We have security firms asking for help on night rounds at business parks and depots. They want a small four-wheeled patrol robot with a camera head on a short mast. It drives a set route, stops, looks round with an ordinary and a thermal camera, and goes back to its charger by itself. Plan on 30 a year.

It runs outdoors in all weather, on paved ground with ramps up to 1 in 8. I want 1.5 m/s, and it has to stay put on a ramp with the power off. It must turn round within 2.5 m. Whatever the head and wheels are doing, keep it inside 550 mm wide, 750 mm long and 950 mm high. Two people lift it into a van, so 35 kg at most. Electrically it's 24 V and 60 W on average, for a seven-hour shift, and it should be full again within eight hours. The guards must be able to swap the battery without taking the bodywork off.

Allow 1 kg for the cameras and lamp together. They should look from at least half a metre up, go right round in 6 seconds, and keep going round without winding back. They need to look from 15 degrees below level to 40 above, and the head mustn't drop when power fails. Our charger is fixed already: two contacts 70 mm apart, 242 mm above the ground, with an infrared beacon midway between them. There has to be a stop button that anyone can hit. It cuts the motors but leaves the computer on, and nothing moves again until someone presses a reset.

# The design

**What the route asks of the wheels**

I design for 30 kg, or 294 N. A 1 in 8 ramp pulls back with 36 N and rolling takes about 6 N. On 200 mm tyres that is 42 N × 0.1 m = 4.2 N m at the axle. I assume 74 N on each wheel, three times that over a bump, and a 300 N knock on one front wheel.

**1. Steer the front wheels; don't skid**

Four fixed wheels would need no steering. But with a 380 mm wheelbase and 294 mm track, turning on the spot scrubs with 0.8 × 294 N × 0.19 m = 45 N m. That asks 15 N m of each side, several times the ramp load. So the front wheels steer and the rear axle drives.

**2. One motor and a differential that can lose a wheel**

Two hub motors would double the brakes and drivers and put more cable on sprung parts. One 200 W motor drives through 12:54 and 14:56 teeth, 18 to 1.
- Speed: 3000 / 18 = 167 rpm, or 1.7 m/s.
- Torque: 0.64 × 18 = 11.5 N m before losses; I rate it at 8.
- Holding: the 1 N m spring-applied brake gives 18 N m at the axle.

An open differential would let the robot roll if one rear wheel lifted. Two disc springs therefore press two bronze discs with 1440 N. At friction 0.1 this keeps 2 × 0.1 × 1440 × 0.0175 = 5 N m on the other wheel, enough for the ramp.

The gears we make are case-hardened 16MnCr5. At 16 N m peak the ring gear's teeth carry 16 / 0.035 = 457 N. The aluminium housing is milled in two halves, so the meshed shafts can be laid in together.

**3. Springs that keep the tyres down**

The rear axle hangs on two trailing arms, and each front wheel on two wishbones. All four have coil-over dampers and 12 mm of wheel travel each way. The rear axle cannot roll, so the front takes up uneven ground.

**4. Steering that survives a kick**

Turning both tyres at rest takes about 2 × 74 × 0.8 × 0.016 = 1.9 N m. The servo gives 4 N m rated and 6 peak. A 300 N kick puts 300 × 0.045 = 13.5 N m on the kingpin, which would go into its gears, so a spring-loaded saver opens at 7 N m and lugs on the knuckles stop the wheels 2 degrees past full lock. The wheels turn 35 degrees inside and 24 outside.

**5. The battery is the middle of the frame**

A 24 V, 20 Ah pack holds 480 Wh, or 8 hours at 60 W. At 4.5 kg it belongs low, between the axles. A welded aluminium tub encloses it, and it slides out sideways between the wheels through a hatch with four screws. A pack loaded from above would mean lifting off the bodywork.

The 3 mm frame plate over the tub carries the electronics on a plate of their own, takes their heat and closes the bodywork from below.

**6. A head that turns without end**

Pan needs about 0.33 N m on the ramp with the head across the slope, 0.2 to accelerate, and an estimated 0.3 for seal and bearings. A 0.45 N m stepper on the shaft would fall short. A 5 to 1 toothed belt gives 2.25 N m, rated 1.5, and leaves the shaft hollow for a slip ring. Its two bearings stand 35 mm apart. A 50 N shove 350 mm above them loads each with about 50 × 350 / 35 = 500 N.

Tilt is hardest at the lowest angle, where the head's centre comes nearly level with the axis. There 1 kg of cameras and lamp at 160 mm, and an estimated 0.9 kg of covers and fittings at 120 mm, make 1.6 + 1.1 = 2.7 N m. A belt would need a brake. A 30 to 1 worm, bought as self-locking, should hold by itself, and I rate the drive at 3.5 N m. Its clutch slips at 8 N m if someone pulls the head.

**7. Covers that come off under the head**

The faceted shell would need large moulds, too much for 30 a year. It is printed in ASA, which stands sunlight, in five bonded sections, then filled and painted. It parts into a front and a rear cover on foam tape, and both slide off without touching neck or head.

**8. Wiring and stopping**

With a stop button only at the back, someone in front would have to reach 290 mm over the robot and round the turret. So a second one sits in the turret's front, 100 mm behind the line of the tyres, in series with the first. Either opens the contactor's coil, the brake closes, and a self-holding relay waits for reset. The computer's supply bypasses the contactor. The head's does not: its fan and wiper are motors too, and its six-pole plug has no pole left to cut them alone. Ten of the slip ring's twelve ways carry 24 V, CAN, 12 V and Ethernet. The cables to the sprung axle run in an S that takes up its travel.

**Making**
- Frame: 5052 sheet, laser-cut and folded, with sawn 6063 sections; TIG-welded and coated.
- Yoke, column, cradle, plates: 5052, laser-cut and folded where needed.
- Housing halves, wishbones, uprights, knuckles: 6061, milled. Trailing arms and crank: cut from plate.
- Rims, axle tubes, pan housing and shaft: 6061, turned.
- Half shafts, stub axles, differential carrier: 42CrMo4, turned.
- Grille, cheek caps, charging block: sintered nylon. Face plate: acrylic.
- Bought: motors, servo, worm gearbox, dampers, tyres, bearings, belt, slip ring, battery, cameras, computer.

**Assembly**
1. Weld the frame. Build the differential and intermediate shaft, and close them in the housing.
2. Hang the rear axle; fit servo, saver, crank and tie rods; then the front corners.
3. Bolt on the electronics plate, dock, column and end panel.
4. Fit the pan motor and spindle, and tension the belt.
5. Build neck, tilt drive and head.
6. Slide on the rear cover, then the front. Fit wheels and battery.
7. Try the stop circuit and home the axes.

For service, the covers give access to belt, boards and cables. The hatch gives access to the battery.

**Check against the brief**
- Width 550: met, at most about 495 mm, with the head looking sideways and down and the wheels at full lock.
- Length 750: met, 660 mm with the head forward and down; 580 over the tyres.
- Height 950: met, 827 mm with the head fully up.
- Mass 35 kg: met by estimate, 30 kg; to be weighed.
- Speed 1.5 m/s: met, 1.7 at the motor's rated speed.
- Ramp 1 in 8: met, 4.2 N m against 8. Parked: 3.6 against 18. The rear tyres need a grip of 42 / 147 = 0.3, which wet paving gives. With a wheel lifted it is 3.6 against 5, which rests on the assumed friction and is to be tested; if it slips, it needs stiffer disc springs.
- Turning within 2.5 m: met, about 2.2 m by geometry.
- Seven hours at 60 W: met only by a new pack in mild weather, with 60 Wh over. Cold or ageing can take a fifth, which leaves 6.4 h, so the pack must grow; cold weather to be tested. Electronics, contactor and brake take about 42 W; whether the motors keep to the other 18 is to be measured.
- Full in eight hours: 20 Ah / 4 A = 5 h plus the final taper; to be tested. Below freezing the cells mustn't charge; the pack needs a heater, which isn't in the model yet.
- Camera height 0.5 m: met, 585 mm for the cameras and 560 for the lamp at the lowest tilt.
- Full turn in 6 s: met, 5.1 s at 70 degrees/s plus 0.4 s to start and stop, for which about 0.05 kg m² × 1.2 rad/s / 0.87 N m = 0.07 s would do; endless.
- Tilt −15 to +40: met, −20 to +45. Holding without power isn't shown: as drawn, the worm's lead angle is about 6 degrees, and a greased one can then creep when shaken. It needs a flatter worm or a brake on the motor.
- Charger: met in height and spacing, 242 and 70 mm, with the infrared receiver midway. The contacts lie 114 mm inside the line of the rear tyres, so whether the charger reaches them is to be tested; if not, the contact block must move out.
- Battery swap: met, but it needs a hex key.
- Stop and reset: met in the circuit for driving, steering, head, wiper and fan. The turret has one button at the back and one in front, both about half a metre up. The head juts out about 140 mm past the one that it faces, and can hide it from someone standing close; whether anyone can hit one is to be tested, also with the head that way; failing that, the sides need buttons too. The model still shows both buttons pale grey; they must be bought in red.
- Rain: to be tested.
- Set route and return to the charger: not shown; the sensors are there, but the software has to be written and tried on site.

**Weak spots**
- The front post clears the ground by 56 mm, and 44 with the springs fully in. This robot must not drop off kerbs. The depth camera in the nose must stop it short of any edge, which is to be proven before release by test at 1.5 m/s, also down a wet 1 in 8 ramp, where it takes longest to stop; it sees only forward, so the route must keep all backing up away from edges; whether the sites allow that is still to be asked.
- Tilt has about 30% in hand, so a heavier camera set needs a new sum.
- The stop also switches off the head's cameras, lamp, microphone and speaker until the reset. Until then only the depth camera in the nose sees.
- The charging diodes' pinout must be checked against the data sheet before boards are ordered.

design.py (build123d, millimetres) builds the pieces and their assembly, and ends with product, the parts list, where each made piece names the folder of its shop programs. Its other words: bodies: what moves as one, the first standing still; joins: how the copies of a body hold; joints: a tree, each at 0 in the pose drawn; loops: pins that close a linkage; couples: gears, screws, belts and cables; rolls: how it runs on the floor; springs: their two ends; cables: drawn only; order: each copy with the way it comes from, and how far; show: about six seconds of the product at work; along: threaded on before the wire is fixed; bends: pressed aside as the other moves; yearly: how many are made in a year; spec: the ratings, loads, sizes and flows of such a product; drives: what moves each axis; tools: tool points with their payload; tolerances: datums, sizes and fits that matter, by piece. Part 1 of 5:

FILE: design.py
"""Four-wheeled patrol robot: sprung drive axle with differential, steered front wishbones, turret and pan-tilt sensor head.

+y is the way of travel; the end toward -y, with the antennas and the socket panel, is the rear.
"""

import math
from collections import defaultdict
from functools import cache

from build123d import *


SIDES = {"left": -1, "right": 1}
THIN, SHEET, PLATE = 2.28, 3.04, 4.76  # stock sheet
BEND_R = {THIN: 2.5, SHEET: 4, PLATE: 6}
CLEAR = {3: 3.4, 4: 4.5, 5: 5.5, 6: 6.6}  # ISO 273, medium
PITCH = {3: 0.5, 4: 0.7, 5: 0.8, 6: 1, 8: 1.25, 10: 1.5}
CLINCH_HOLE = {3: 4.2, 4: 5.4, 5: 6.4}
INSERT_L = {3: 5, 4: 6}
LEAD_IN = 0.5
LAY_JOURNAL, CARRIER_JOURNAL = 8.006, 20.01  # k5, for bearings 608 and 6804
LAY_SEAT, CARRIER_SEAT = 22.01, 32.01  # H7: the case closes over their outer rings by hand
TILT_SEAT, HUB_SEAT, AXLE_SEAT = 20.99, 27.98, 31.98  # N7, for bearings F6801, 6001 and 6002
PAN_SEAT = 42.02  # G7: the upper 6806 slides under its wave washer
PIN_FIT = 0.03  # a pin's hole is reamed so much under to grip it, or over to slip

# Wheels
AXLE_Y, AXLE_Z, WHEEL_X = 190, 100, 147
TYRE_D, TYRE_W, TREAD_GROOVES = 200, 62, (-19, -11.5, -4, 4, 11.5, 19)
RIM_D, RIM_FLANGE_D, RIM_WELL_D, RIM_X, WEB_T = 120, 126, 112, (122, 172), 6
HUB_D, HUB_END, CAP_D, CAP_X = 36, 166, 42, (158, 188)
CAP_CORD, CAP_GROOVE, CAP_RING_X = 1.5, (38.4, 2), 162  # an O-ring, squeezed by 20%, holds the cap
CAP_LEAD, CAP_LEAD_ANGLE = 1.5, 20  # the hub's lead-in for that ring, ISO 3601-2
WEB_HOLES, WEB_HOLE_D, WEB_HOLE_R = 6, 24, 37

# Drive axle; places along it are x, and the gears' centres lie on a line that rises forward
GEAR_LINE = 40
FIRST_M, MOTOR_TEETH, LAY_TEETH = 1, 12, 54
FINAL_M, PINION_TEETH, RING_TEETH = 1.25, 14, 56
SHIFT, BACKLASH = 0.3, 0.08
LAY_A = FINAL_M * (PINION_TEETH + RING_TEETH) / 2
MOTOR_A = LAY_A + FIRST_M * (MOTOR_TEETH + LAY_TEETH) / 2
MITRE_M, MITRE_TEETH, MITRE_BACK = 1.5, 18, 19
CASE_X, CASE_SPLIT, CASE_FLOOR, MOTOR_FACE, CASE_R = 56, -20, -45, -7, 42
RING_X, LAY_GEAR_X = (-33, -21), (-44, -35)
CARRIER_D, CARRIER_BORE, CARRIER_END, CARRIER_PCD = 56, 40, 39, 48
# Limited slip: two disc springs press two bronze discs with 1440 N, so that a wheel keeps 5 N m of drive or brake when the other lifts
PACK_D, PACK_X, PACK_SPIGOT, DISC_SPRING, DISC_SPRING_H = 36, 24, 2, (18.3, 35.5, 1.25), 1.66  # DIN 2093 B 35.5, 2.25 high when free
MOTOR_SQUARE, MOTOR_L, MOTOR_PILOT, MOTOR_PCD = 60, 110, 50, 70  # 60 mm servo flange
TUBE_D, TUBE_FLANGE_D, TUBE_PCD, TUBE_END, WHEEL_BEARING_X = 38, 62, 50, 118, 105
ARM_X, ARM_T, ARM_PIVOT, ARM_EYE = 68, 9.53, (97, -12), (-22, 36)  # forward of and above the axle
GUARD_LEAN, GUARD_OFF = 25, 48  # the guard lies on a flat of the gear case
GUARD_OUTLINE, GUARD_WING_TOP = [(43, 18), (43, 48), (63, 64), (63, 104)], 91  # x, and up its slope
GUARD_SCREW = (36, 36)

# Steering and suspension
KINGPIN_X, KNUCKLE_H, KNUCKLE_FACE, STEER_ARM = 102, 24, 126, (-5, -48)
WISH_X, WISH_Z, WISH_W, WISH_T = (18, 78), (72, 128), 40, 12
WISH_WINDOW, CORNER_R = 22, 3.5  # in the front post, and the radius of milled corners
UPRIGHT_T, UPRIGHT_H, UPRIGHT_GAP = 16, 45, 26.8
STUB_THREAD, STUB_COLLAR, STUB_FLATS = 16, 16.5, 14
HUB_BEARINGS = (131, 155)
CRANK_L, CRANK_X, CRANK_T, BALL_W = 40, 12, 6.35, 16
SAVER_D, SAVER_H, SAVER_HUB, SAVER_PCD, SPLINE_D, SPLINE_L = 36, 16, 13, 22, 8, 6  # it gives way at 7 N m, just over the servo's peak
LOCK_STOPS, LOCK_LUG = (-37, 26), (27, 7)  # a knock then ends on the knuckle's lugs, 2 degrees past full lock
TIE_Y, TIE_Z = AXLE_Y + STEER_ARM[1], AXLE_Z + (KNUCKLE_H + BALL_W) / 2
SERVO_Y, CRANK_Z, SHELF_Z = TIE_Y - CRANK_L, TIE_Z + BALL_W / 2, 151
SERVO_CASE, SERVO_OFFSET, SERVO_HOLES, SERVO_DROP, SERVO_EAR = (65, 30, 48), 12, (74, 17), 10, 5
DAMPER_L, DAMPER_TOP, DAMPER_EYE_W, SPRING_D, SPRING_L, SPRING_SEAT = 80, 203, 24.6, 22, 55, 9
LOWER_EYE, EYE_PLAY = {"Rear": 10, "Front": 6}, 0.2  # each turns on a shoulder screw, with that play on both sides
FORK_SHOULDER, FORK_SPACER = {"Inner pivot screw": 55, "Damper bolt": 35}, {"Pivot spacer": 4, "Damper spacer": 3}  # each shoulder is just longer than its fork and spacer
# Stroke each way, wire, coils, free length: the springs carry 30 and 53 N as drawn, and stay seated at full droop
DAMPERS = {"Rear": (16, 1.7, 5.75, 72), "Front": (12, 2, 5.4, 69)}
STEER_RANGE, TIE_ROD_L = 36, 45  # at full lock the inner wheel turns 35 degrees and the outer 24
WHEEL_TRAVEL = 12

# Frame
FRAME_Z = 216
FRAME_TOP, TRAY_TOP = FRAME_Z + SHEET, FRAME_Z + SHEET + PLATE
FRAME_OUTLINE = [(72, -169), (72, -184), (107, -184), (107, -215), (166, -215), (177, -209), (180, -205), (180, 221), (140, 230), (69, 241)]  # it is the heat sink of the electrics
EDGE_SEAL_T, EDGE_SEAL_LIP = 4.2, (5, 3)  # a foam angle round its edge, squeezed by 28%, keeps the wheels' spray out
TUB_X, TUB_Y, TUB_Z, DRAIN_D, DRAIN_PITCH = 90, (-76, 72), 70, 4, 120
TUBE_WALL, POST, POST_Z, KEEL, KEEL_Z = 3.175, (63.5, 50.8), 56, (38.1, 19.05), 92  # inch box sections
ARM_CLEVIS, DAMPER_CLEVIS, CLEVIS_L = (19.05, 28.575), (31.75, 22.225), 20  # inch channels
BATTERY, BATTERY_RECESS, PAD, GUIDE = (165, 110, 125), (36, 44, 24), (50, 100, 4), (140, 25, 15)
GRIP, GRIP_BAR, DOCK, DOCK_SCREW_PITCH = (32, 84, 36), (10, 12), (34, 42, 36), 33  # the pack's handle, and the socket that it slides on to
HATCH_X, HATCH_Z, HATCH_WINDOW_Z, HATCH_FRAME_T, HATCH_SCREWS = 73, 66, (75.5, 204), 9.53, (136, 100)  # on the right, between the wheels
HATCH_SEAL_W, HATCH_SEAL_T, HATCH_GAP = 6, 3, 2  # foam, squeezed by a third
TRAY_X, TRAY_Y = 158, (-120, 150)
TRAY_SCREWS = [(x, y) for x in (-148, 148) for y in (-110, 140)]
DECK_SCREWS, DECK_REST = [(171, -78), (171, 0), (171, 60), (110, 224)], (171, -185)  # from below, clear of the tyres
BOARD_T, STANDOFF_L = 1.6, 10
BOARDS = {"Power board": ((92, -74), (96, 88)), "Motion board": ((-92, -66), (96, 72))}  # middle and size
UNITS = {"Computer": ((0, -58), (72, 96, 34)), "Traction driver": ((116, 82), (60, 80, 30)), "Contactor": ((116, 2), (44, 34, 42)),
         "Stepper driver": ((-116, 88), (60, 70, 24)), "Router": ((-116, 8), (64, 46, 22))}
SOCKET_PITCH, SOCKET_H = 14, 6
SOCKETS = {  # rows of sockets on the units' lids, from the rear forward
    "Computer": [["left USB", "right USB"], ["CAN", "supply"], ["router", "GNSS"], ["spare", "depth camera"]],
    "Traction driver": [["enable", "spare"], ["supply", "motor"], ["CAN", "encoder"]], "Contactor": [["main", "coil"]],
    "Stepper driver": [["CAN", "supply", "home"], ["pan", "tilt", "spare"]], "Router": [["left antenna", "service", "right antenna"], ["supply", "computer", "head"]],
    "Tilt driver": [["bus", "encoder"], ["motor", "spare"]]}
PLUGS = {  # places on the boards
    "Power board": {"battery": (-32, 34), "contactor": (1, 28), "traction": (30, 34), "stepper": (42, 18), "servo": (42, 8), "stop": (42, -5), "coil": (23, 18),
                    "reset": (42, -18), "brake": (42, -28), "enable": (28, -37), "remote": (-4, 17), "switch": (6, 17),
                    "computer": (-31, -37), "router": (-21, -37), "head": (-10, -37), "motion": (8, -37), "inlet": (-41, -15), "contacts": (-29, -15)},
    "Motion board": {"supply": (42, -5), "stepper": (-26, 28), "traction": (-13, 28), "servo": (0, 28), "service": (13, 28), "computer": (26, 28),
                     "left rear sonar": (-28, -28), "reset": (-14, -28), "strip": (0, -28), "dock": (14, -28), "right rear sonar": (28, -28),
                     "left front sonar": (-42, 14), "right front sonar": (-42, -6)},
    "Lamp board": {"switch": (-17, 10), "supply": (-8, 10), "fan": (8, 10), "thermal": (-17.5, -10), "wiper": (-8.5, -10), "spotlight": (0.2, -9.5), "camera": (10, -10)}}
BATTERY_WAY, SERVO_WAY, MOTOR_WAY, WAY_D, GLAND_HOLE = (-65, -2), (0, 102), (20, -136), 20, 20.3  # cable holes

# Deck shell: the corners of its right half; those with None lie on a facet that three others span
DECK_Z, WALL = 342, 3
DECK_CORNERS = {
    "tail": (64, -174, DECK_Z), "wing": (178, -120, DECK_Z), "corner": (186, -153, 336), "waist": (190, 22, 312),
    "plate top": (147, -178, 270), "plate foot": (168, -225, 235), "lip": (168, -221, FRAME_Z), "heel": (186, -212, FRAME_Z),
    "haunch": (205, -70, 290), "tuck": (190, 22, 282), "sill": (186, 22, FRAME_Z), "step": (191, 30, 317), "peak": (153, 175, 303),
    "nose": (70, 250, 250), "lamp": (142, 240, 255),
    "nose foot": (70, 247, FRAME_Z), "lamp foot": (142, 236, FRAME_Z), "toe": (186, 226, FRAME_Z)}
DECK_CORNERS_ON = {
    "hip": ((201, None, 289), "tail", "corner", "plate top"), "brow": ((129, None, 309), "tail", "corner", "plate top"),
    "plate tip": ((184, None, 272), "plate top", "plate foot", "-plate top"), "notch": ((128, None, 256), "plate top", "plate foot", "-plate top"),
    "arch": ((88, None, 321), "brow", "plate top", "notch"), "saddle": ((60, 4, None), "tail", "wing", "-tail"),
    "step root": ((152, 12, None), "wing", "saddle", "waist"), "valley": ((142, 163, None), "wing", "saddle", "waist"),
    "crest": ((60, 163, None), "wing", "saddle", "waist"), "shoulder": ((207, 120, None), "step", "step root", "peak"),
    "bow": ((190, None, 243), "toe", "lamp foot", "lamp")}
DECK_FACETS = [
    ("tail", "corner", "wing"), ("wing", "waist", "step root", "valley", "crest", "saddle"), ("waist", "step", "step root"),
    ("step", "shoulder", "peak", "step root"), ("step root", "peak", "valley"), ("tail", "brow", "plate top", "hip", "corner"),
    ("tail", "arch", "brow"), ("arch", "notch", "plate top", "brow"), ("plate top", "plate tip", "hip"), ("plate tip", "heel", "hip"),
    ("plate tip", "plate foot", "heel"), ("plate foot", "lip", "heel"), ("corner", "hip", "haunch"), ("corner", "haunch", "waist"),
    ("corner", "waist", "wing"), ("haunch", "tuck", "waist"), ("hip", "heel", "haunch"), ("heel", "sill", "haunch"), ("haunch", "sill", "tuck"),
    ("waist", "tuck", "step"), ("step", "tuck", "shoulder"), ("tuck", "sill", "shoulder"), ("sill", "toe", "shoulder"), ("shoulder", "toe", "bow"),
    ("shoulder", "bow", "peak"), ("peak", "bow", "lamp"), ("peak", "lamp", "valley"), ("valley", "lamp", "nose"), ("valley", "nose", "crest"),
    ("bow", "toe", "lamp foot", "lamp"), ("lamp", "lamp foot", "nose foot"), ("lamp", "nose foot", "nose")]
DECK_SPANS = [  # facets that run across the middle to their mirror image
    ("tail", "wing", "saddle"), ("saddle", "crest"), ("crest", "nose"), ("nose", "nose foot"), ("arch", "tail"), ("notch", "arch"),
    ("plate foot", "plate tip", "plate top", "notch"), ("lip", "plate foot"), ("nose foot", "lamp foot", "toe", "sill", "heel", "lip")]
DECK_SPLIT_X, DECK_JOINT_GAP = 158, 0.8  # the shell is printed in five sections and bonded; cement fills the gap at the middle one's shoulders
DECK_OPENING_X, DECK_OPENING_Y, COAMING_Z = 72, (2, 150), 352  # under the turret, with a rim against rain
SEAM_GAP, TAPE_T, SEAM_KNEES = 1.4, 2, (480, 331)  # front and rear covers part on foam tape, squeezed by 30%
RECESS, PANEL_Y = [(101, 200), (101, 272), (66, 324)], -166
LINTEL_Y = -188  # the sharp edge over the recess gets a land
PANEL_FOOT, PANEL_SCREW, PANEL_TAPE_T, PANEL_GAP, PANEL_LAP = 19, (92, -151), 4, 2.8, 2  # the panel stands on the frame, and the rear cover closes on foam round it
FENDER_PLATE, FENDER_PLATE_T = [(102, 236), (167, 236), (182, 269), (148, 269), (129, 254.5), (102, 254.5)], 3
SONAR, SONAR_D = (168, 295), 20
ANTENNA, ANTENNA_LEAN, ANTENNA_BASE_H, ANTENNA_L = (104, -107), 11.5, 38, 178
WHIP = [(13, 0), (12, 82), (8, 110), (6.5, ANTENNA_L - ANTENNA_BASE_H)]  # diameter and height
GNSS_AT, GNSS = (0, -125), (45, 45, 8)  # it sees the sky through the plastic deck
DEPTH_CAMERA = (60, 18, 24)  # in the nose; it sees feet, kerbs and steps down from 150 mm ahead
CHARGE_Z, CHARGE_X, CHARGE_BLOCK, CONTACT_L = 242, 35, (96, 24, 5), 18
CONTACT_WASHER_D, CONTACT_WASHER_T = 15, 2  # DIN 7349 M5 in nylon; it bridges the panel's hole round the block's collar
RESET_AT, INLET_AT, LAN_AT, JACK_AT = (-72, 245), (72, 245), (-62, 281), (74, 274)
TETHER_SCREWS = [(-38, 273), (63, 273)]  # for the straps of the sockets' caps
USB_X, USB_Z, USB_SCREWS, STRIP_Z, STRIP = (-8, 34), 273, 26, 303, (60, 8)

# Turret: each facet by three of its corners
PAN_Y, TURRET_TOP, TURRET_GAP = 95, 518, 2.5
TURRET_FACETS = [
    [(0, 19, TURRET_TOP), (50, 19, TURRET_TOP), (70, -46, DECK_Z)], [(50, 19, TURRET_TOP), (75, 31, TURRET_TOP), (70, -46, DECK_Z)],
    [(75, 31, TURRET_TOP), (89, 62, TURRET_TOP), (98, -33, DECK_Z)], [(89, 62, TURRET_TOP), (89, 128, TURRET_TOP), (107, 0, DECK_Z)],
    [(89, 128, TURRET_TOP), (55, 171, TURRET_TOP), (107, 140, DECK_Z)], [(0, 171, TURRET_TOP), (55, 171, TURRET_TOP), (0, 186, DECK_Z)],
    [(0, 19, TURRET_TOP), (50, 19, TURRET_TOP), (0, 171, TURRET_TOP)]]
TURRET_SCREWS, LUG_X = [(-8, 381), (120, 345)], (74, 83)  # y and z
SEAM_SCREW, SEAL_WELL_R, SEAL_WELL_Z, V_RING_H = (80, 502), 37, 512, 7
SEAL_RING_D, SEAL_BRIM, COLLAR_T, COLLAR_GAP = 58, (70, 2.5), 4, 2.8  # the V-ring's face, and the foam on which the turret closes round it
STOP_Z, FRONT_STOP_Z, SWITCH_Z, SWITCH_HOLE = 496, 486, 463, 22.3  # IEC 60947-5-1 D22
SWITCH_FRAME, FRAME_DROP, FRAME_DEPTH, GASKET_T = (63, 42), 3, 1.5, 1.5

# Pan drive
PAN_POSE = -20
COLUMN_X, COLUMN_Y, COLUMN_TOP, TAB_X, TAB_Y, TAB_SCREWS = 48, (46, 146), 448, 71, (46, 130), (63.5, (54, 123))
PAN_BEARINGS, PAN_HOUSING_Z, PAN_HOUSING_D, PAN_FLANGE_D, PAN_PCD = (438, 473), (435, 487), 52, 76, 64
PAN_PLATE_T = 6.35
PAN_SHAFT_Z, PAN_HEAD_D, PAN_BORE, YOKE_PCD, PAN_NUT_Z, PULLEY_Z = (411, 522), 52, 12, 43, 422, (408, 419)
BELT_PITCH, BELT_W, BELT_LINE, PAN_TEETH, PAN_CENTRES = 3, 9, 0.38, (90, 18), 76.1  # HTD 330-3M, with 6.3 teeth in mesh on the small pulley
MOTOR_PLATE_Z, MOTOR_PLATE_SCREWS = 406, (387, (62, 112))
SLIP_D, SLIP_L, SLIP_TAB, INDEX_R = 22, 28, (3, 13), 36  # the slip ring rides in the pan shaft; only a tab in a slot keeps its stub from turning
NEMA, NEMA_HOLES, NEMA_PILOT, NEMA_L, NEMA_SHAFT, NEMA_FLAT, NEMA_THREAD = 42, 31, 22, 48, 24, (2, 18), 4.5  # NEMA 17

# Neck and tilt drive, about the pan axis; the head looks toward -y
TILT_Z, TILT_POSE, TILT_RANGE = 572, 30, (-20, 45)
COVER_WALL, NECK_X, NECK_TOP, NECK_BASE_Z = 2.5, 57, 597, (520.5, 531)
NECK_BASE = [(39, -77), (87, -34), (87, 34), (54, 78)]  # its tail ends over the turret's edge, short of the stop button
NECK_FACETS = [
    [(0, -73, 531), (38, -73, 531), (0, -59, 563)], [(0, -59, 563), (38, -59, 563), (0, -50, NECK_TOP)],
    [(40, -71, 531), (NECK_X, -46, 531), (31, -50, NECK_TOP)], [(NECK_X, 0, 531), (NECK_X, 9, 531), (NECK_X, 0, NECK_TOP)],
    [(0, 0, NECK_TOP), (9, 0, NECK_TOP), (0, 9, NECK_TOP)], [(0, 26, NECK_TOP), (9, 26, NECK_TOP), (0, 48, 531)]]
HUMP_X, HUMP_END, HUMP_TOP = 52, 77, 577  # over the tilt motor
NECK_SCREWS, NECK_POST, NECK_POST_L = [(31, -65), (58, 56)], (43, -33), 45
YOKE_X, YOKE_Y, YOKE_FLOOR_X, EAR_W = 52.5, (-40, 72), 39, 32
YOKE_Z = PAN_SHAFT_Z[1]
YOKE_TOP = YOKE_Z + PLATE
BASE_SCREWS = [(-5, -33), (30, -33)]
TILT_DRIVER, HEAD_COUPLER = ((22, 49), (36, 26, 14)), ((12, -37), (18, 8, 10))  # middle and size
WORM_RATIO, WORM_X, WORM_Z, WORM_D = 30, -27, TILT_Z - 20, 10  # a bought gearbox with 20 mm centres
GEARBOX_W, GEARBOX_R, GEARBOX_HUB, GEARBOX_FLANGE = 24, 19, 16, (22, 26)
TILT_SHAFT_D, TILT_BORE, TILT_SQUARE, TILT_SHAFT_X = 11.98, 6.5, 10, (53.2, 63.2)
TILT_HUB_X, TILT_HUB_D, TILT_HUB_PCD, TILT_FLAT = (53.6, 57.5, 63.5), 34, 26, TILT_SQUARE / 2 - 0.05
TILT_WAY_X, HEAD_PLUG_D, HEAD_PLUG_L = 12, 6.4, 10  # the head's lead enters the shaft there, and ends in a socket in its right end
BUFFER_D, BUFFER_R, CAM_R, CAM_T, CAM_HORN, OVERRUN = 12, 19, (12, 19.5), 9.53, 35, 3  # a cam's two horns meet a buffer so many degrees past the range
ENCODER_SCREWS = [(y, TILT_Z - 17) for y in (-8, 8)]

# Head, drawn level about the tilt axis
FACE_Y, CHIN_Z, CREASE_Z, HEAD_TOP, VISOR_Y, HEAD_BACK, CROWN_BACK = -182, 33, 79, 124, -237, 55, 22
CHEEK_X, CHEEK_Y, CHEEK_R, CHEEK_CAP_D = 60, -107, 36, 60
HEAD_FACETS = [[(89, FACE_Y, CREASE_Z), (109, HEAD_BACK, CREASE_Z), (78, FACE_Y, CHIN_Z)],
               [(89, FACE_Y, CREASE_Z), (109, HEAD_BACK, CREASE_Z), (72, VISOR_Y, HEAD_TOP)]]
TUNNEL = [(-130, -50), (90, -50), (90, 67), (-52, 67), (-77, CHIN_Z), (-130, CHIN_Z)]  # room for the neck
FACE_T, WINDOW_X, WINDOW_Z, THERMAL_D, ZOOM_D, LAMP_Z, LAMP_D = 3, 46, 80, 45, 40, 53, 28
WIPER_Z, WIPER_RISE, WIPER_BLADE, WIPER_HUB, WIPER_SWEEP = 107, 7, (32, 70), (3.5, 6.5), 60  # parked above the zoom camera's window
WIPER_CASE = (16, 30)
FACE_BACK = FACE_Y + 1 + FACE_T
HOOD_SCREWS = [(x, y) for x in (-45, 45) for y in (-42, 10)]
CRADLE_Z, CRADLE_Y = 42, (-172, -84)
CRADLE_TOP = CRADLE_Z + THIN
CRADLE_SCREWS = [(-20, -164), (20, -164), (-46, -126), (46, -92)]
CAMERA_SCREWS = {"Zoom camera": [(WINDOW_X, -160), (WINDOW_X, -120)], "Thermal camera": [(-WINDOW_X, -162), (-WINDOW_X, -142)], "Spotlight": [(-8, -156), (8, -156)]}
FAN_AT, FAN, FAN_HOLES, SPEAKER_AT, MICROPHONE_AT = (0, -101), 30, 24, (-38, -102), (25, -93)
LAMP_BOARD, LAMP_BOARD_AT, LAMP_BOARD_HOLES = (44, 28), (0, -133), 36
HEAD_SWITCH, HEAD_SWITCH_SCREWS = ((-90, 68), (30, 28, 10)), [(-97, 62), (-81, 62)]  # on the cradle's left leg
GRILLE_X, GRILLE_Y, GRILLE_Z, GRILLE_RIBS, GRILLE_SCREW = 58, (-105, -80), 6, 12, (53, -99)


# ---------------------------------------------------------------- sketches and features that many pieces share

X, Y, Z = Vector(1, 0, 0), Vector(0, 1, 0), Vector(0, 0, 1)
ON_BED = (0, 0, 90)  # long prints are drawn along the printer's long side
FOOT = (Align.CENTER, Align.CENTER, Align.MIN)


def polar(radius, degrees):
    return Vector(radius * math.cos(math.radians(degrees)), radius * math.sin(math.radians(degrees)))


def circle_of(diameter, count, start=45, centre=(0, 0)):
    return [Vector(centre) + polar(diameter / 2, start + 360 * k / count) for k in range(count)]


def grid_of(across, along, centre=(0, 0)):
    return [Vector(centre) + Vector(i * across / 2, j * along / 2) for i in (-1, 1) for j in (-1, 1)]


def both_sides(half):
    """The points of a right half, followed by their mirror images."""
    return [*half, *[(-p[0], *p[1:]) for p in reversed(half)]]


def level(z):
    return Plane.XY.offset(z)


def across(y):
    """A plane with x to the right and z up, which faces -y."""
    return Plane.XZ.offset(-y)


def lengthwise(x):
    """A plane with y to the right and z up, which faces +x."""
    return Plane.YZ.offset(x)


def outline(points, plane=Plane.XY, radius=0, grow=0):
    points = [Vector(p) for p in points]
    turn = sum(a.cross(b).Z for a, b in zip(points, points[1:] + points[:1]))
    with BuildSketch(plane) as sketch:
        Polygon(*[(p.X, p.Y) for p in points[::1 if turn > 0 else -1]], align=None)
        if grow:
            offset(amount=grow, kind=Kind.INTERSECTION)
        if radius:
            fillet(sketch.vertices(), radius)
    return sketch.sketch


def oblong(u, v, plane=Plane.XY, radius=0):
    return outline([(u[0], v[0]), (u[1], v[0]), (u[1], v[1]), (u[0], v[1])], plane, radius)


def centred(size, plane=Plane.XY, radius=0, grow=0):
    return oblong(*[(-side / 2 - grow, side / 2 + grow) for side in size[:2]], plane, radius)


def discs(spots, diameter, plane=Plane.XY):
    with BuildSketch(plane) as sketch:
        with Locations(*spots):
            Circle(diameter / 2)
    return sketch.sketch


def flatted(diameter, flat, plane=Plane.XY):
    """A circle with a flat on its +x side."""
    with BuildSketch(plane) as sketch:
        Circle(diameter / 2)
        split(bisect_by=lengthwise(flat), keep=Keep.BOTTOM)
    return sketch.sketch


def wrap(circles, plane=Plane.XY):
    """The outline of a band drawn round circles (centre, radius), given anticlockwise."""
    circles = [(Vector(centre), r) for centre, r in circles]
    ways = [math.degrees(math.atan2((b - a).Y, (b - a).X) - math.acos((r - s) / (b - a).length)) for (a, r), (b, s) in zip(circles, circles[1:] + circles[:1])]
    with BuildSketch(plane) as sketch:
        with BuildLine():
            for k, ((a, r), (b, s)) in enumerate(zip(circles, circles[1:] + circles[:1])):
                if r:
                    CenterArc(a, r, ways[k - 1], (ways[k] - ways[k - 1]) % 360)
                Line(a + polar(r, ways[k]), b + polar(s, ways[k]))
        make_face()
    return sketch.sketch


def half_section(outside, bore=(), edge=0.5):
    """Half of a turned piece's section, from steps (diameter, from z, to z) in rising order; its edges are chamfered."""
    outer, inner = ([Vector(d / 2, z) for d, *ends in steps for z in ends] for steps in (outside, bore or [(0, outside[0][1], outside[-1][2])]))
    ring = outer + inner[::-1]
    ring = [p for k, p in enumerate(ring) if p != ring[k - 1]]
    points = []
    for before, p, after in zip(ring[-1:] + ring, ring, ring[1:] + ring[:1]):
        broken = edge and p.X > 0 and (p - before).cross(after - p).Z > 0 and min((p - before).length, (after - p).length) > 2.4 * edge
        points += [p + (q - p).normalized() * edge for q in (before, after)] if broken else [p]
    return outline(points, Plane.XZ)


def drill(plane, spots, diameter, depth):
    """Holes that go down from the plane."""
    extrude(discs(spots, diameter, plane), -depth, mode=Mode.SUBTRACT)


def ream(plane, spots, diameter, depth):
    """Reamed or bored holes with a lead-in."""
    drill(plane, spots, diameter, depth)
    with Locations(*[Plane(plane.from_local_coords(Vector(p)), z_dir=plane.z_dir * -depth) for p in spots]):
        Cone(diameter / 2 + LEAD_IN, diameter / 2 - LEAD_IN, 2 * LEAD_IN, align=FOOT, mode=Mode.SUBTRACT)


def blind(plane, spots, diameter, depth):
    """Holes that end in the drill's point."""
    drill(plane, spots, diameter, depth)
    with Locations(*[Plane(plane.from_local_coords(Vector(p) - Z * depth), z_dir=-plane.z_dir) for p in spots]):
        Cone(diameter / 2, 0, 0.3 * diameter, align=FOOT, mode=Mode.SUBTRACT)


def tap(plane, spots, size, depth):
    """Blind threads, drilled three pitches deeper."""
    drill(plane, spots, size, depth)
    blind(plane, spots, size - PITCH[size], depth + 3 * PITCH[size])


def insert_holes(plane, spots, size):
    drill(plane, spots, size + 1, INSERT_L[size] + 1.5)


def flange(edge, out, up, width, t, leg, angle=90):
    """Adds a bend and a flat leg to a sheet; edge is the middle of the sheet's edge, on the inside of the bend."""
    r, way = BEND_R[t], polar(leg, angle)
    inner, outer = (Vector(0, r) + polar(radius, angle - 90) for radius in (r, r + t))
    with BuildSketch(Plane(edge, x_dir=out, z_dir=out.cross(up)), mode=Mode.PRIVATE) as section:
        with BuildLine():
            CenterArc((0, r), r, -90, angle)
            Polyline(inner, inner + way, outer + way, outer)
            CenterArc((0, r), r + t, -90, angle)
            Line((0, -t), (0, 0))
        make_face()
    add(Solid.extrude(section.sketch.face().translate(out.cross(up) * (-width / 2)), out.cross(up) * width))


def key_seat(shaft, z, width, length):
    """Seat for a DIN 6885 A key on the +x side of a shaft along z."""
    depth = width / 2 + 0.5
    extrude(wrap([((0, z + way * (length - width) / 2), width / 2) for way in (-1, 1)], lengthwise(shaft / 2 - depth)), depth + 1, mode=Mode.SUBTRACT)


def keyway_top(bore, width):
    return bore / 2 + width / 2 - 0.2


def keyway(bore, width, z0, z1):
    """Keyway for a DIN 6885 key on the +x side of a bore."""
    extrude(oblong((0, keyway_top(bore, width)), (-width / 2, width / 2), level(z0)), z1 - z0, mode=Mode.SUBTRACT)


def flank(module, teeth, shift=0, backlash=BACKLASH):
    """Radius and half the tooth's angle at the root and at three points of a 20 degree involute."""
    pitch, pressure = module * teeth / 2, math.radians(20)
    base, root, tip = pitch * math.cos(pressure), pitch + (shift - 1.25) * module, pitch + (shift + 1) * module
    unrolled = lambda r: math.tan(math.acos(base / r)) - math.acos(base / r)
    half = (math.pi * module / 2 + 2 * shift * module * math.tan(pressure) - backlash) / (2 * pitch) + unrolled(pitch)
    start = max(base, root + 0.1 * module)
    return [(r, math.degrees(half - unrolled(max(r, base)))) for r in (root, start, (start + tip) / 2, tip)]


def gear_outline(points, teeth, plane=Plane.XY):
    """Teeth with that flank, the first on +x."""
    with BuildSketch(plane) as sketch:
        with BuildLine():
            edges = []
            for k in range(teeth):
                rise, fall = ([polar(r, 360 * k / teeth + way * half) for r, half in points] for way in (-1, 1))
                edges += [Edge.make_line(*rise[:2]), Edge.make_three_point_arc(*rise[1:]), Edge.make_line(rise[3], fall[3]), Edge.make_three_point_arc(*fall[:0:-1]),
                          Edge.make_line(fall[1], fall[0]), Edge.make_line(fall[0], polar(points[0][0], 360 * (k + 1) / teeth - points[0][1]))]
            add(edges)
        make_face()
    return sketch.sketch


def on_facet(point, a, b, c):
    """The point, with its one missing coordinate set so that it lies in the plane of a, b and c."""
    normal, known = (Vector(b) - Vector(a)).cross(Vector(c) - Vector(a)), Vector(*[v or 0 for v in point])
    way = (X, Y, Z)[point.index(None)]
    return known + way * (normal.dot(Vector(a) - known) / normal.dot(way))


def facet_plane(point, facet, outward):
    """A work plane on a facet, with its x level."""
    a, b, c = map(Vector, facet)
    normal = (b - a).cross(c - a).normalized()
    normal *= math.copysign(1, normal.dot(outward))
    return Plane(on_facet(point, a, b, c), x_dir=Z.cross(normal), z_dir=normal)


def cut_facets(facets, inside, wall=0):
    """Trims the body in hand to each facet and its mirror image, or to one wall behind them."""
    for a, b, c in (map(Vector, facet) for facet in facets):
        normal = (b - a).cross(c - a).normalized()
        normal *= math.copysign(1, normal.dot(a - Vector(inside)))
        for side in (1, -1) if abs(normal.X) > 1e-9 else (1,):
            origin, way = (Vector(side * v.X, v.Y, v.Z) for v in (a - normal * wall, normal))
            split(bisect_by=Plane(origin, z_dir=way), keep=Keep.BOTTOM)


def sewn(polygons):
    return Solid(Shell([Face(Wire.make_polygon(points)) for points in polygons])).fix()


# ---------------------------------------------------------------- deck shell

def corner(name):
    if name.startswith("-"):
        p = corner(name[1:])
        return Vector(-p.X, p.Y, p.Z)
    if name in DECK_CORNERS:
        return Vector(DECK_CORNERS[name])
    point, *others = DECK_CORNERS_ON[name]
    return on_facet(point, *map(corner, others))


SEAM_Y = corner("waist").Y
SONAR_PLANE = facet_plane((SONAR[0], None, SONAR[1]), map(corner, ("tail", "corner", "plate top")), -Y)
PLATE_FACET = [corner(name) for name in ("plate top", "plate foot", "-plate top")]
PLATE_PLANE = facet_plane((0, None, 250), PLATE_FACET, -Y)
LIP_PLANE = facet_plane((135, None, 225), map(corner, ("lip", "plate foot", "-lip")), -Y)
NOSE_PLANES = [facet_plane((x, None, 235), map(corner, ("nose", "nose foot", "-nose")), Y) for x in (-50, 50)]  # front sensors
NOSE = facet_plane((0, None, 234), map(corner, ("nose", "nose foot", "-nose")), Y)
RECESS_Y = PANEL_Y - THIN - PANEL_GAP


@cache
def deck_skin():
    mirrored = lambda facet: ["-" + name for name in reversed(facet)]
    facets = [*DECK_FACETS, *map(mirrored, DECK_FACETS), *[(*span, *mirrored(span)) for span in DECK_SPANS]]
    return sewn([[corner(name) for name in facet] for facet in facets])


@cache
def deck_room():
    """The skin with each corner drawn in until all its facets lie one wall behind; open below."""
    normals, triangles = defaultdict(list), []
    spot = lambda p: tuple(round(v, 3) for v in p)
    for face in deck_skin().faces():
        points, indices = face.tessellate(1)
        triangles += [[spot(points[k]) for k in triangle] for triangle in indices]
        for p in points if face.center().Z > FRAME_Z + 0.1 else ():
            normals[spot(p)].append(face.normal_at())
    moved = {}
    for p, around in normals.items():
        shift = Vector()
        for normal in around * 200:
            shift -= normal * (0.1 * max(0, WALL + shift.dot(normal)))
            shift = Vector(shift.X, shift.Y, -1) if p[2] == FRAME_Z else shift
        moved[p] = Vector(p) + shift
    return sewn([[moved[p] for p in triangle] for triangle in triangles])


@cache
def deck_half():
    """The right half of the shell, before it is divided for printing."""
    recess = both_sides(RECESS)
    with BuildPart() as room:
        add(deck_room())
        extrude(outline(recess, across(RECESS_Y), grow=WALL), 90, mode=Mode.SUBTRACT)
        for x, y in *DECK_SCREWS, DECK_REST:  # bosses, webbed to the wall
            extrude(wrap([((x, y), 7), ((x + 40, y) if x > WHEEL_X else (x, y + 40), 7)], level(FRAME_TOP)), 12, mode=Mode.SUBTRACT)
    with BuildPart() as shell:
        add(deck_skin())
        for y, z in TURRET_SCREWS:  # lugs for the turret
            extrude(outline([(y - 8, 290), (y + 22, 290), (y + 6, z + 6), (y - 6, z + 6)], lengthwise(LUG_X[0])), LUG_X[1] - LUG_X[0])
        extrude(oblong((-DECK_OPENING_X - WALL, DECK_OPENING_X + WALL), (DECK_OPENING_Y[0] - WALL, DECK_OPENING_Y[1] + WALL), level(290), 3 + WALL), COAMING_Z - 290)
        add(room.part, mode=Mode.SUBTRACT)
        split(bisect_by=Plane.YZ)
        drill(lengthwise(LUG_X[1]), TURRET_SCREWS, 5, LUG_X[1] - LUG_X[0])
        extrude(outline(recess, across(PANEL_Y)), 90, mode=Mode.SUBTRACT)
        extrude(oblong((-1, 110), (-186, -150), level(FRAME_TOP + 0.5)), -10, mode=Mode.SUBTRACT)  # clears the frame plate
        extrude(oblong((-DECK_OPENING_X, DECK_OPENING_X), DECK_OPENING_Y, level(280), 3), 80, mode=Mode.SUBTRACT)
        drill(level(FRAME_TOP), DECK_SCREWS, 5, -INSERT_L[4] - 1.5)
        extrude(discs([ANTENNA], 20, level(DECK_Z - 1)), -5)
        drill(level(DECK_Z), [ANTENNA], 6.5, 10)
        for plane in SONAR_PLANE, NOSE_PLANES[1]:
            drill(plane, [(0, 0)], SONAR_D - 2, 8)
        extrude(centred(DEPTH_CAMERA, NOSE, 3, grow=0.2), -8, mode=Mode.SUBTRACT)
        extrude(oblong((-18, 18), (-2.5, 2.5), LIP_PLANE, 2), -1.2, mode=Mode.SUBTRACT)
    return shell.part


@cache
def rear_deck_share(gap=0):
    """The room of the middle section: along the creases of the flat deck, short of its two tips."""
    along = lambda a, b, x: tuple(corner(a) + (corner(b) - corner(a)) * ((x - corner(a).X) / (corner(b).X - corner(a).X)))[:2]
    tail, run = corner("tail").X - 2, corner("wing") - corner("tail")
    creases = [along("tail", "wing", 82 + gap * run.X / run.Y), along("tail", "wing", DECK_SPLIT_X), along("wing", "saddle", DECK_SPLIT_X), along("wing", "saddle", 90)]
    with BuildPart() as share:
        extrude(outline(both_sides([(tail, -240), (tail, creases[0][1]), *creases])), 400)
    return share.part


@cache
def make_rear_deck():
    with BuildPart() as deck:
        add(deck_half())
        add(rear_deck_share(DECK_JOINT_GAP), mode=Mode.INTERSECT)
        split(bisect_by=across(LINTEL_Y), keep=Keep.BOTTOM)
        mirror(about=Plane.YZ)
    return deck.part


@cache
def make_rear_fender_right():
    with BuildPart() as fender:
        add(deck_half())
        split(bisect_by=across(SEAM_Y))
        add(rear_deck_share(), mode=Mode.SUBTRACT)
        add(fender.part, rotation=ON_BED, mode=Mode.REPLACE)
    return fender.part


@cache
def make_front_fender_right():
    with BuildPart() as fender:  # with half of the nose
        add(deck_half())
        split(bisect_by=across(SEAM_Y + SEAM_GAP), keep=Keep.BOTTOM)
        add(fender.part, rotation=ON_BED, mode=Mode.REPLACE)
    return fender.part


@cache
def make_rear_fender_left():
    with BuildPart() as fender:
        mirror(make_rear_fender_right(), Plane.XZ)
    return fender.part


@cache
def make_front_fender_left():
    with BuildPart() as fender:
        mirror(make_front_fender_right(), Plane.XZ)
    return fender.part


@cache
def make_fender_plate():
    with BuildPart() as plate:
        points = [PLATE_PLANE.to_local_coords(on_facet((x, None, z), *PLATE_FACET)) for x, z in FENDER_PLATE]
        extrude(outline([(p.X, p.Y) for p in points], radius=1), FENDER_PLATE_T)
    return plate.part


@cache
def make_end_panel():
    half, root, rim = RECESS[0][0], FRAME_TOP + THIN + BEND_R[THIN], WALL + PANEL_LAP
    with BuildPart() as panel:
        extrude(outline(both_sides([(half, root + rim), *RECESS[1:]]), grow=rim), THIN)
        flange((0, root, 0), -Y, -Z, 2 * (half + rim), THIN, PANEL_FOOT)
        face, foot = level(THIN), across(PANEL_Y).to_local_coords(level(FRAME_TOP + THIN).origin)
        sole = Plane(foot, x_dir=X, z_dir=Y)
        drill(sole, both_sides([PANEL_SCREW]), CLEAR[4], THIN)
        extrude(wrap([(MOTOR_WAY, 14), (Vector(MOTOR_WAY) + Y * 20, 14)], sole), -THIN, mode=Mode.SUBTRACT)  # round the motor's gland
        drill(face, TETHER_SCREWS, 3, THIN)
        drill(face, [RESET_AT, INLET_AT], 16.2, THIN)
        drill(face, [LAN_AT], 20.2, THIN)
        drill(face, [JACK_AT], 8.2, THIN)
        drill(face, [(x, CHARGE_Z) for x in (-CHARGE_X, 0, CHARGE_X)], 9, THIN)
        for x in USB_X:
            extrude(oblong((x - 7.5, x + 7.5), (USB_Z - 4, USB_Z + 4), radius=1), THIN, mode=Mode.SUBTRACT)
            drill(face, [(x + side * USB_SCREWS / 2, USB_Z) for side in (-1, 1)], CLEAR[3], THIN)
        extrude(oblong((2 - STRIP[0] / 2, STRIP[0] / 2 - 2), (STRIP_Z - 2.5, STRIP_Z + 2.5), radius=1), THIN, mode=Mode.SUBTRACT)
    return panel.part


@cache
def make_panel_tape():
    """At its free thickness."""
    with BuildPart() as tape:
        extrude(outline(both_sides(RECESS), grow=WALL + PANEL_LAP), PANEL_TAPE_T)
        extrude(outline(both_sides(RECESS), grow=-PANEL_LAP), PANEL_TAPE_T, mode=Mode.SUBTRACT)
        split(bisect_by=across(FRAME_TOP), keep=Keep.BOTTOM)
    return tape.part


@cache
def make_guard():
    """Its inside is z = 0; y runs up its slope."""
    (side_x, side_low), top = GUARD_OUTLINE[2], GUARD_WING_TOP
    with BuildPart() as guard:
        with BuildSketch() as plate:
            add(outline(both_sides(GUARD_OUTLINE)))
            fillet(plate.vertices().filter_by(lambda v: v.Y < side_low), 8)
        extrude(amount=THIN)
        for side in SIDES.values():
            flange((side * side_x, (side_low + top) / 2, 0), X * side, -Z, top - side_low, THIN, 10, 40)
        drill(level(THIN), both_sides([GUARD_SCREW]), CLEAR[5], THIN)
    return guard.part


# ---------------------------------------------------------------- turret and neck covers

STOP_PLANE, SWITCH_PLANE = (facet_plane((0, None, z), TURRET_FACETS[0], -Y) for z in (STOP_Z, SWITCH_Z))
FRONT_STOP_PLANE = facet_plane((0, None, FRONT_STOP_Z), TURRET_FACETS[5], Y)


def turret_body(wall):
    with BuildPart() as body:
        extrude(oblong((-150, 150), (-120, 250), level(270 - wall)), 280)
        cut_facets(TURRET_FACETS, (0, PAN_Y, 450), wall)
    return body.part


def switch_frame(inset, plane=Plane.XY):
    x, y = (size / 2 - inset for size in SWITCH_FRAME)
    return oblong((-x, x), (-y - FRAME_DROP, y - FRAME_DROP), plane, 8 - inset)


@cache
def make_switch_gasket():
    with BuildPart() as gasket:
        extrude(switch_frame(0.3), GASKET_T)
        drill(level(GASKET_T), [(0, 0)], SWITCH_HOLE, GASKET_T)
    return gasket.part


@cache
def make_switch_plate():
    with BuildPart() as plate:
        extrude(switch_frame(2.5), THIN)
        drill(level(THIN), [(0, 0)], SWITCH_HOLE, THIN)
    return plate.part


@cache
def turret_hollow():
    well = lambda more: wrap([((0, PAN_Y), SEAL_WELL_R + more), ((0, 250), SEAL_WELL_R + more)], level(SEAL_WELL_Z - more))  # round the seal ring; it drains forward
    with BuildPart() as room:
        add(turret_body(WALL))
        extrude(well(WALL), 10, mode=Mode.SUBTRACT)
        extrude(switch_frame(-WALL / 2, SWITCH_PLANE), -WALL - FRAME_DEPTH, mode=Mode.SUBTRACT)
        for side in SIDES.values():  # bosses that reach in to the deck's lugs
            extrude(discs(TURRET_SCREWS, 15, lengthwise(side * (LUG_X[1] + 0.1))), side * 40, mode=Mode.SUBTRACT)
    with BuildPart() as shell:
        add(turret_body(0))
        add(room.part, mode=Mode.SUBTRACT)
        with Locations((0, 0, TURRET_GAP)):
            add(deck_skin(), mode=Mode.SUBTRACT)
        for side in SIDES.values():
            drill(lengthwise(side * 120), TURRET_SCREWS, CLEAR[4], side * 40)
            drill(lengthwise(side * 120), TURRET_SCREWS, 9, side * (120 - LUG_X[1] - 4))
        extrude(well(0), 10, mode=Mode.SUBTRACT)
        drill(level(TURRET_TOP), [(0, PAN_Y)], SEAL_RING_D + 2 * COLLAR_GAP, 10)
        for plane in STOP_PLANE, SWITCH_PLANE, FRONT_STOP_PLANE:
            drill(plane, [(0, 0)], SWITCH_HOLE, WALL + FRAME_DEPTH)
        extrude(switch_frame(0, SWITCH_PLANE), -FRAME_DEPTH, mode=Mode.SUBTRACT)
    return shell.part


def along_seam(start, end, x=0):
    """The room between two copies of the turret's seam, shifted forward by so much."""
    seam = [(PAN_Y, 540), (PAN_Y, SEAM_KNEES[0]), (SEAM_Y, SEAM_KNEES[1]), (SEAM_Y - 30, 270)]
    return outline([(y + start, z) for y, z in seam] + [(y + end, z) for y, z in reversed(seam)], lengthwise(x))


def turret_half(start, end):
    x, z = SEAM_SCREW
    with BuildPart() as ribs:  # they carry the two screws across the seam
        for side in SIDES.values():
            extrude(oblong((side * (x - 7.5), side * 110), (PAN_Y - 12, 200), level(z - 7.5)), 30)
        add(turret_body(1), mode=Mode.INTERSECT)
    with BuildPart() as half:
        add(turret_hollow())
        add(ribs.part)
        extrude(along_seam(start, end, -150), 300, mode=Mode.INTERSECT)
    return half.part


@cache
def make_turret_rear():
    with BuildPart() as shell:
        add(turret_half(-250, 0))
        insert_holes(Plane((0, PAN_Y, 0), x_dir=-X, z_dir=Y), both_sides([SEAM_SCREW]), 4)
    return shell.part


@cache
def make_turret_front():
    with BuildPart() as shell:
        add(turret_half(SEAM_GAP, 250))
        extrude(discs(both_sides([SEAM_SCREW]), 12, across(PAN_Y + 0.1)), -SEAM_GAP)
        drill(across(250), both_sides([SEAM_SCREW]), CLEAR[4], PAN_Y - 250)
        drill(across(250), both_sides([SEAM_SCREW]), 9, PAN_Y + 4.5 - 250)
    return shell.part


@cache
def seam_tape(cover, side):
    """Foam tape on the edge of a rear cover, at its free thickness."""
    with BuildPart() as tape:
        add(deck_half() if cover == "Deck" else turret_hollow())
        extrude(oblong((SEAM_Y, SEAM_Y + TAPE_T), (0, 400), Plane.YZ) if cover == "Deck" else along_seam(0, TAPE_T), 250, mode=Mode.INTERSECT)
        if side < 0:
            mirror(about=Plane.YZ, mode=Mode.REPLACE)
    return tape.part


@cache
def make_neck_base():
    low, top = NECK_BASE_Z
    with BuildPart() as base:
        extrude(outline(both_sides(NECK_BASE), level(low)), top - low)
        chamfer(base.edges().group_by(Axis.Z)[-1], 1)
        # It lies over the yoke's floor, with a window for the ears and a relief under the tilt motor
        extrude(oblong((-YOKE_FLOOR_X - 0.5, YOKE_FLOOR_X + 0.5), (YOKE_Y[0] - 0.5, YOKE_Y[1] + 0.5), level(low)), YOKE_TOP - low, mode=Mode.SUBTRACT)
        extrude(oblong((-54, 54), (-25, 23), level(low), 2), top - low, mode=Mode.SUBTRACT)
        extrude(oblong((WORM_X - NEMA / 2 - 1, WORM_X + NEMA / 2 + 1), (0, HUMP_END - COVER_WALL), level(top)), -1, mode=Mode.SUBTRACT)
        drill(level(top), BASE_SCREWS + TILT_DRIVER_SCREWS, CLEAR[3], top - low)
        insert_holes(level(top), both_sides([*NECK_SCREWS, NECK_POST]), 3)
    return base.part


def neck_body(wall):
    low = NECK_BASE_Z[1] - wall
    with BuildPart() as body:
        for front in NECK_FACETS[:2]:  # the lower front facet flares out from the upper
            with BuildPart():
                extrude(oblong((-80, 80), (-100, 100), level(low)), 90)
                cut_facets([front, *NECK_FACETS[2:]], (0, 0, 560), wall)
        extrude(oblong((wall - HUMP_X, HUMP_X - wall), (0, HUMP_END - wall), level(low)), HUMP_TOP - wall - low)
    return body.part


@cache
def make_neck_cover():
    low, (front, back) = NECK_BASE_Z[1], NECK_SCREWS
    with BuildPart() as room:
        add(neck_body(COVER_WALL))
        extrude(discs(both_sides([front]), 11, level(low - 5)), 40, mode=Mode.SUBTRACT)
        extrude(discs(both_sides([NECK_POST]), 13, level(low + NECK_POST_L)), 40, mode=Mode.SUBTRACT)
    with BuildPart() as cover:
        add(neck_body(0))
        extrude(wrap([((-back[0], back[1]), 5), (back, 5)], level(low)), 3)  # rear ears
        add(room.part, mode=Mode.SUBTRACT)
        drill(level(low + 3), both_sides(NECK_SCREWS), CLEAR[3], 3)
        drill(level(NECK_TOP), both_sides([front]), 6.6, NECK_TOP - low - 3)
        drill(level(NECK_TOP), both_sides([NECK_POST]), CLEAR[3], NECK_TOP - low - NECK_POST_L)
        for post in both_sides([NECK_POST]):  # open outward, so that they drain
            extrude(wrap([(post, 4.5), (Vector(post) * 1.2, 4.5)], level(low + NECK_POST_L + 3)), 20, mode=Mode.SUBTRACT)
        extrude(wrap([((0, TILT_Z), 11), ((0, low - 20), 11)], Plane.YZ), NECK_X + 1, both=True, mode=Mode.SUBTRACT)  # behind the cheeks
    return cover.part


# ---------------------------------------------------------------- head covers

CHEEK_PLANES = {side: facet_plane((None, 0, 0), [(side * x, y, z) for x, y, z in HEAD_FACETS[0]], X * side) for side in SIDES.values()}

@cache
def head_body(wall=0):
    """The head's outside, or with a wall its room, which is open toward the face."""
    front = [((-260, HEAD_TOP), 0), ((-260, CHIN_Z), 0)] if wall else [((VISOR_Y, HEAD_TOP), 0), ((VISOR_Y, HEAD_TOP - 3), 0), ((FACE_Y, CREASE_Z), 0), ((FACE_Y, CHIN_Z), 0)]
    with BuildPart() as body:
        with BuildSketch(Plane.YZ):
            add(wrap([((0, 0), CHEEK_R), ((HEAD_BACK, CREASE_Z), 0), ((CROWN_BACK, HEAD_TOP), 0), *front, ((CHEEK_Y, CHIN_Z), 0)]))
            if wall:
                offset(amount=-wall, kind=Kind.INTERSECTION)
        extrude(amount=120, both=True)
        cut_facets(HEAD_FACETS, (0, 0, CREASE_Z), wall)
        extrude(outline(TUNNEL, Plane.YZ, grow=wall), CHEEK_X + wall, both=True, mode=Mode.SUBTRACT)
    return body.part


def face_outline(plane, inset, low):
    """The head's section at the face, drawn in by inset, from the height low up."""
    half = [(on_facet((None, FACE_Y, z), *facet).X - 1.05 * inset, z) for z, facet in ((low, HEAD_FACETS[0]), (CREASE_Z, HEAD_FACETS[0]), (HEAD_TOP - inset, HEAD_FACETS[1]))]
    return outline(both_sides(half), plane, 1)


@cache
def head_hollow():
    with BuildPart() as ledge:  # the face plate is bonded to it
        extrude(face_outline(across(FACE_BACK), 1, CHIN_Z + 1), -2.5)
        extrude(face_outline(across(FACE_BACK), 6.5, CHIN_Z), -2.5, mode=Mode.SUBTRACT)
    with BuildPart() as head:
        add(head_body())
        add(head_body(COVER_WALL), mode=Mode.SUBTRACT)
        add(ledge.part)
        extrude(face_outline(across(FACE_BACK), COVER_WALL + 0.1, CHIN_Z - 2), 5, mode=Mode.SUBTRACT)
    return head.part


@cache
def make_head_shell():
    """The chin with both cheeks, up to the crease."""
    floor = CHIN_Z + COVER_WALL
    with BuildPart() as shell:
        add(head_hollow())
        split(bisect_by=level(CREASE_Z), keep=Keep.BOTTOM)
        extrude(wrap([((0, 0), TILT_HUB_D / 2 + 1), ((0, -60), TILT_HUB_D / 2 + 1)], Plane.YZ), TILT_HUB_X[2] + 0.5, both=True, mode=Mode.SUBTRACT)  # way in for the hubs
        for plane in CHEEK_PLANES.values():
            drill(plane, [(0, 0)], CHEEK_CAP_D - 8, COVER_WALL + 1)
        extrude(discs(CRADLE_SCREWS, 9, level(floor)), CRADLE_Z - floor)
        insert_holes(level(CRADLE_Z), CRADLE_SCREWS, 3)
        drill(level(CREASE_Z), HOOD_SCREWS, CLEAR[3], 15)
        drill(level(floor), both_sides([GRILLE_SCREW]), CLEAR[3], COVER_WALL)
        extrude(oblong((-44, 36), (GRILLE_Y[0] + 4, GRILLE_Y[1] - 4), level(floor), 3), -COVER_WALL, mode=Mode.SUBTRACT)  # air and sound
    return shell.part


@cache
def make_hood():
    roof = TUNNEL[2][1] + COVER_WALL
    with BuildPart() as hood:
        add(head_hollow())
        split(bisect_by=level(CREASE_Z))
        extrude(discs(HOOD_SCREWS, 10, level(roof)), HEAD_TOP - 1 - roof)
        drill(level(roof), HOOD_SCREWS, 4, -INSERT_L[3] - 2)
        add(hood.part, rotation=ON_BED, mode=Mode.REPLACE)
    return hood.part


@cache
def make_face_plate():
    with BuildPart() as plate:
        extrude(face_outline(Plane.XY, COVER_WALL + 0.5, CHIN_Z), FACE_T)
        for spot, d in ((-WINDOW_X, WINDOW_Z), THERMAL_D + 0.2), ((WINDOW_X, WINDOW_Z), ZOOM_D + 0.2), ((0, LAMP_Z), LAMP_D + 0.2), ((0, WIPER_Z), 8.2):
            drill(level(FACE_T), [spot], d, FACE_T)
    return plate.part


@cache
def make_cheek_cap():
    """Three spans of its skirt are cut free of the lid; a bead on each snaps 0.4 behind the cheek's wall."""
    skirt, wall, deep = CHEEK_CAP_D / 2 - 4.15, 1.2, 5.5
    with BuildPart() as bead:
        ramp = [(skirt - 0.5, -COVER_WALL), (skirt + 0.1, -COVER_WALL), (skirt + 0.55, -COVER_WALL - 0.4), (skirt + 0.55, -COVER_WALL - 1), (skirt - 0.5, -deep)]
        revolve(outline(ramp, Plane.XZ).rotate(Axis.Z, -6), Axis.Z, 12)
    with BuildPart() as cap:
        revolve(half_section([(2 * skirt, -deep, 0), (CHEEK_CAP_D, 0, 1.6)], [(2 * (skirt - wall), -deep, 0), (0, 0, 1.6)], 0.3), Axis.Z)
        with Locations((0, 0, -0.8)), PolarLocations(skirt - 2, 3, 90):
            Box(6, 24, 0.8, align=FOOT, mode=Mode.SUBTRACT)
        with PolarLocations(0, 3, 90):
            add(bead.part)
        with Locations((0, -CHEEK_CAP_D / 2)):  # a blade prises it off here
            Box(8, 4, 0.6, align=FOOT, mode=Mode.SUBTRACT)
    return cap.part


@cache
def make_grille():
    (front, back), slot = GRILLE_Y, 4.6
    with BuildPart() as grille:
        extrude(outline([(front, CHIN_Z), (front + 9, GRILLE_Z + 4), (front + 5, GRILLE_Z + 4), (front + 5, GRILLE_Z), (back, GRILLE_Z), (back, CHIN_Z)], Plane.YZ), GRILLE_X, both=True)
        with Locations((0, back - COVER_WALL, GRILLE_Z + 4)), GridLocations(8, 0, GRILLE_RIBS, 1):
            Box(slot, 30, 30, align=(Align.CENTER, Align.MAX, Align.MIN), mode=Mode.SUBTRACT)
        insert_holes(level(CHIN_Z), both_sides([GRILLE_SCREW]), 3)
    return grille.part


@cache
def make_tyre():
    """Airless, with ribs that run round it; z = 0 is its middle."""
    with BuildPart() as tyre:
        with BuildSketch(Plane.XZ) as section:
            with BuildLine():
                wall = [(TYRE_D / 2 - 5, TYRE_W / 2 - 1), (78, TYRE_W / 2), (RIM_FLANGE_D / 2 + 1, 27), (RIM_FLANGE_D / 2 + 1, 22), (RIM_D / 2, 22)]
                Polyline(*wall, *[(r, -z) for r, z in reversed(wall)])
                ThreePointArc((wall[0][0], -wall[0][1]), (TYRE_D / 2, 0), wall[0])
            make_face()
            fillet(section.vertices().group_by(Axis.X)[-1], 5)
            with Locations(*[(TYRE_D / 2 - abs(z) / 10, z) for z in TREAD_GROOVES]):
                Rectangle(7, 2.5, mode=Mode.SUBTRACT)
        revolve(axis=Axis.Z)
    return tyre.part


ANTENNA_AXIS = Plane.XY.rotated((0, ANTENNA_LEAN, 0))


@cache
def make_antenna_mount():
    with BuildPart() as mount:
        with Locations(ANTENNA_AXIS.offset(-5)):
            Cone(15, 11, ANTENNA_BASE_H + 5, align=FOOT)
        split(bisect_by=Plane.XY)
        extrude(discs([(0, 0)], 6), -14)
        drill(ANTENNA_AXIS.offset(ANTENNA_BASE_H), [(0, 0)], 6, 10)
    return mount.part


@cache
def make_antenna():
    with BuildPart() as whip:
        revolve(outline([(0, 0), *[(d / 2, z) for d, z in WHIP], (0, WHIP[-1][1])], Plane.XZ), Axis.Z)
        fillet(whip.edges().filter_by(GeomType.CIRCLE).sort_by(Axis.Z)[-1], 2.5)
        extrude(discs([(0, 0)], 6), -8)
    return whip.part


# ---------------------------------------------------------------- frame

REAR_EYE = Vector(ARM_X + ARM_T + DAMPER_EYE_W / 2 + EYE_PLAY, ARM_EYE[0] - AXLE_Y, AXLE_Z + ARM_EYE[1])
REAR_TOP = Vector(REAR_EYE.X, REAR_EYE.Y + math.sqrt(DAMPER_L ** 2 - (DAMPER_TOP - REAR_EYE.Z) ** 2), DAMPER_TOP)
FRONT_EYE = Vector(WISH_X[1], AXLE_Y + (WISH_W + DAMPER_EYE_W) / 2 + EYE_PLAY, WISH_Z[1])
FRONT_TOP = Vector(FRONT_EYE.X - math.sqrt(DAMPER_L ** 2 - (DAMPER_TOP - FRONT_EYE.Z) ** 2), FRONT_EYE.Y, DAMPER_TOP)
SWING = Vector(ARM_X + ARM_T / 2, ARM_PIVOT[0] - AXLE_Y, AXLE_Z + ARM_PIVOT[1])
COLUMN_SCREWS = both_sides([(TAB_SCREWS[0], y) for y in TAB_SCREWS[1]])
SERVO_SCREWS = grid_of(*SERVO_HOLES, (SERVO_OFFSET, SERVO_Y))
TUB_MIDDLE = sum(TUB_Y) / 2
DOCK_SCREWS = [Vector(BATTERY_WAY) + Y * way * DOCK_SCREW_PITCH / 2 for way in (-1, 1)]


def board_holes(size, centre=(0, 0)):
    return grid_of(size[0] - 8, size[1] - 8, centre)


def unit_holes(size, centre=(0, 0)):
    return [Vector(centre) + Y * way * (size[1] / 2 + 5) for way in (-1, 1)]


@cache
def make_tub():
    bend = BEND_R[THIN] + THIN
    with BuildPart() as tub:
        extrude(oblong((bend - TUB_X, HATCH_X), TUB_Y, level(TUB_Z)), THIN)
        flange((bend - TUB_X, TUB_MIDDLE, TUB_Z + THIN), -X, Z, TUB_Y[1] - TUB_Y[0], THIN, FRAME_Z - TUB_Z - bend)
        drill(level(TUB_Z + THIN), [(0, TUB_MIDDLE + way * DRAIN_PITCH / 2) for way in (-1, 1)], DRAIN_D, THIN)
    return tub.part


@cache
def make_bulkhead():
    with BuildPart() as bulkhead:
        with BuildSketch() as plate:
            add(oblong((THIN - TUB_X, HATCH_X), (TUB_Z + THIN, FRAME_Z)))
            fillet(plate.vertices().group_by(Axis.Y)[0].sort_by(Axis.X)[0], BEND_R[THIN] + 0.5)
        extrude(amount=PLATE)
    return bulkhead.part


@cache
def make_frame_plate():
    with BuildPart() as plate:
        extrude(outline(both_sides(FRAME_OUTLINE), radius=2), SHEET)
        drill(level(SHEET), both_sides(DECK_SCREWS), CLEAR[5], SHEET)
        drill(level(SHEET), TRAY_SCREWS + COLUMN_SCREWS, CLINCH_HOLE[5], SHEET)
        drill(level(SHEET), both_sides([PANEL_SCREW]), CLINCH_HOLE[4], SHEET)
        drill(level(SHEET), [MOTOR_WAY, SERVO_WAY], GLAND_HOLE, SHEET)
        drill(level(SHEET), [BATTERY_WAY], WAY_D + 2, SHEET)
        drill(level(SHEET), DOCK_SCREWS, CLEAR[4], SHEET)
    return plate.part
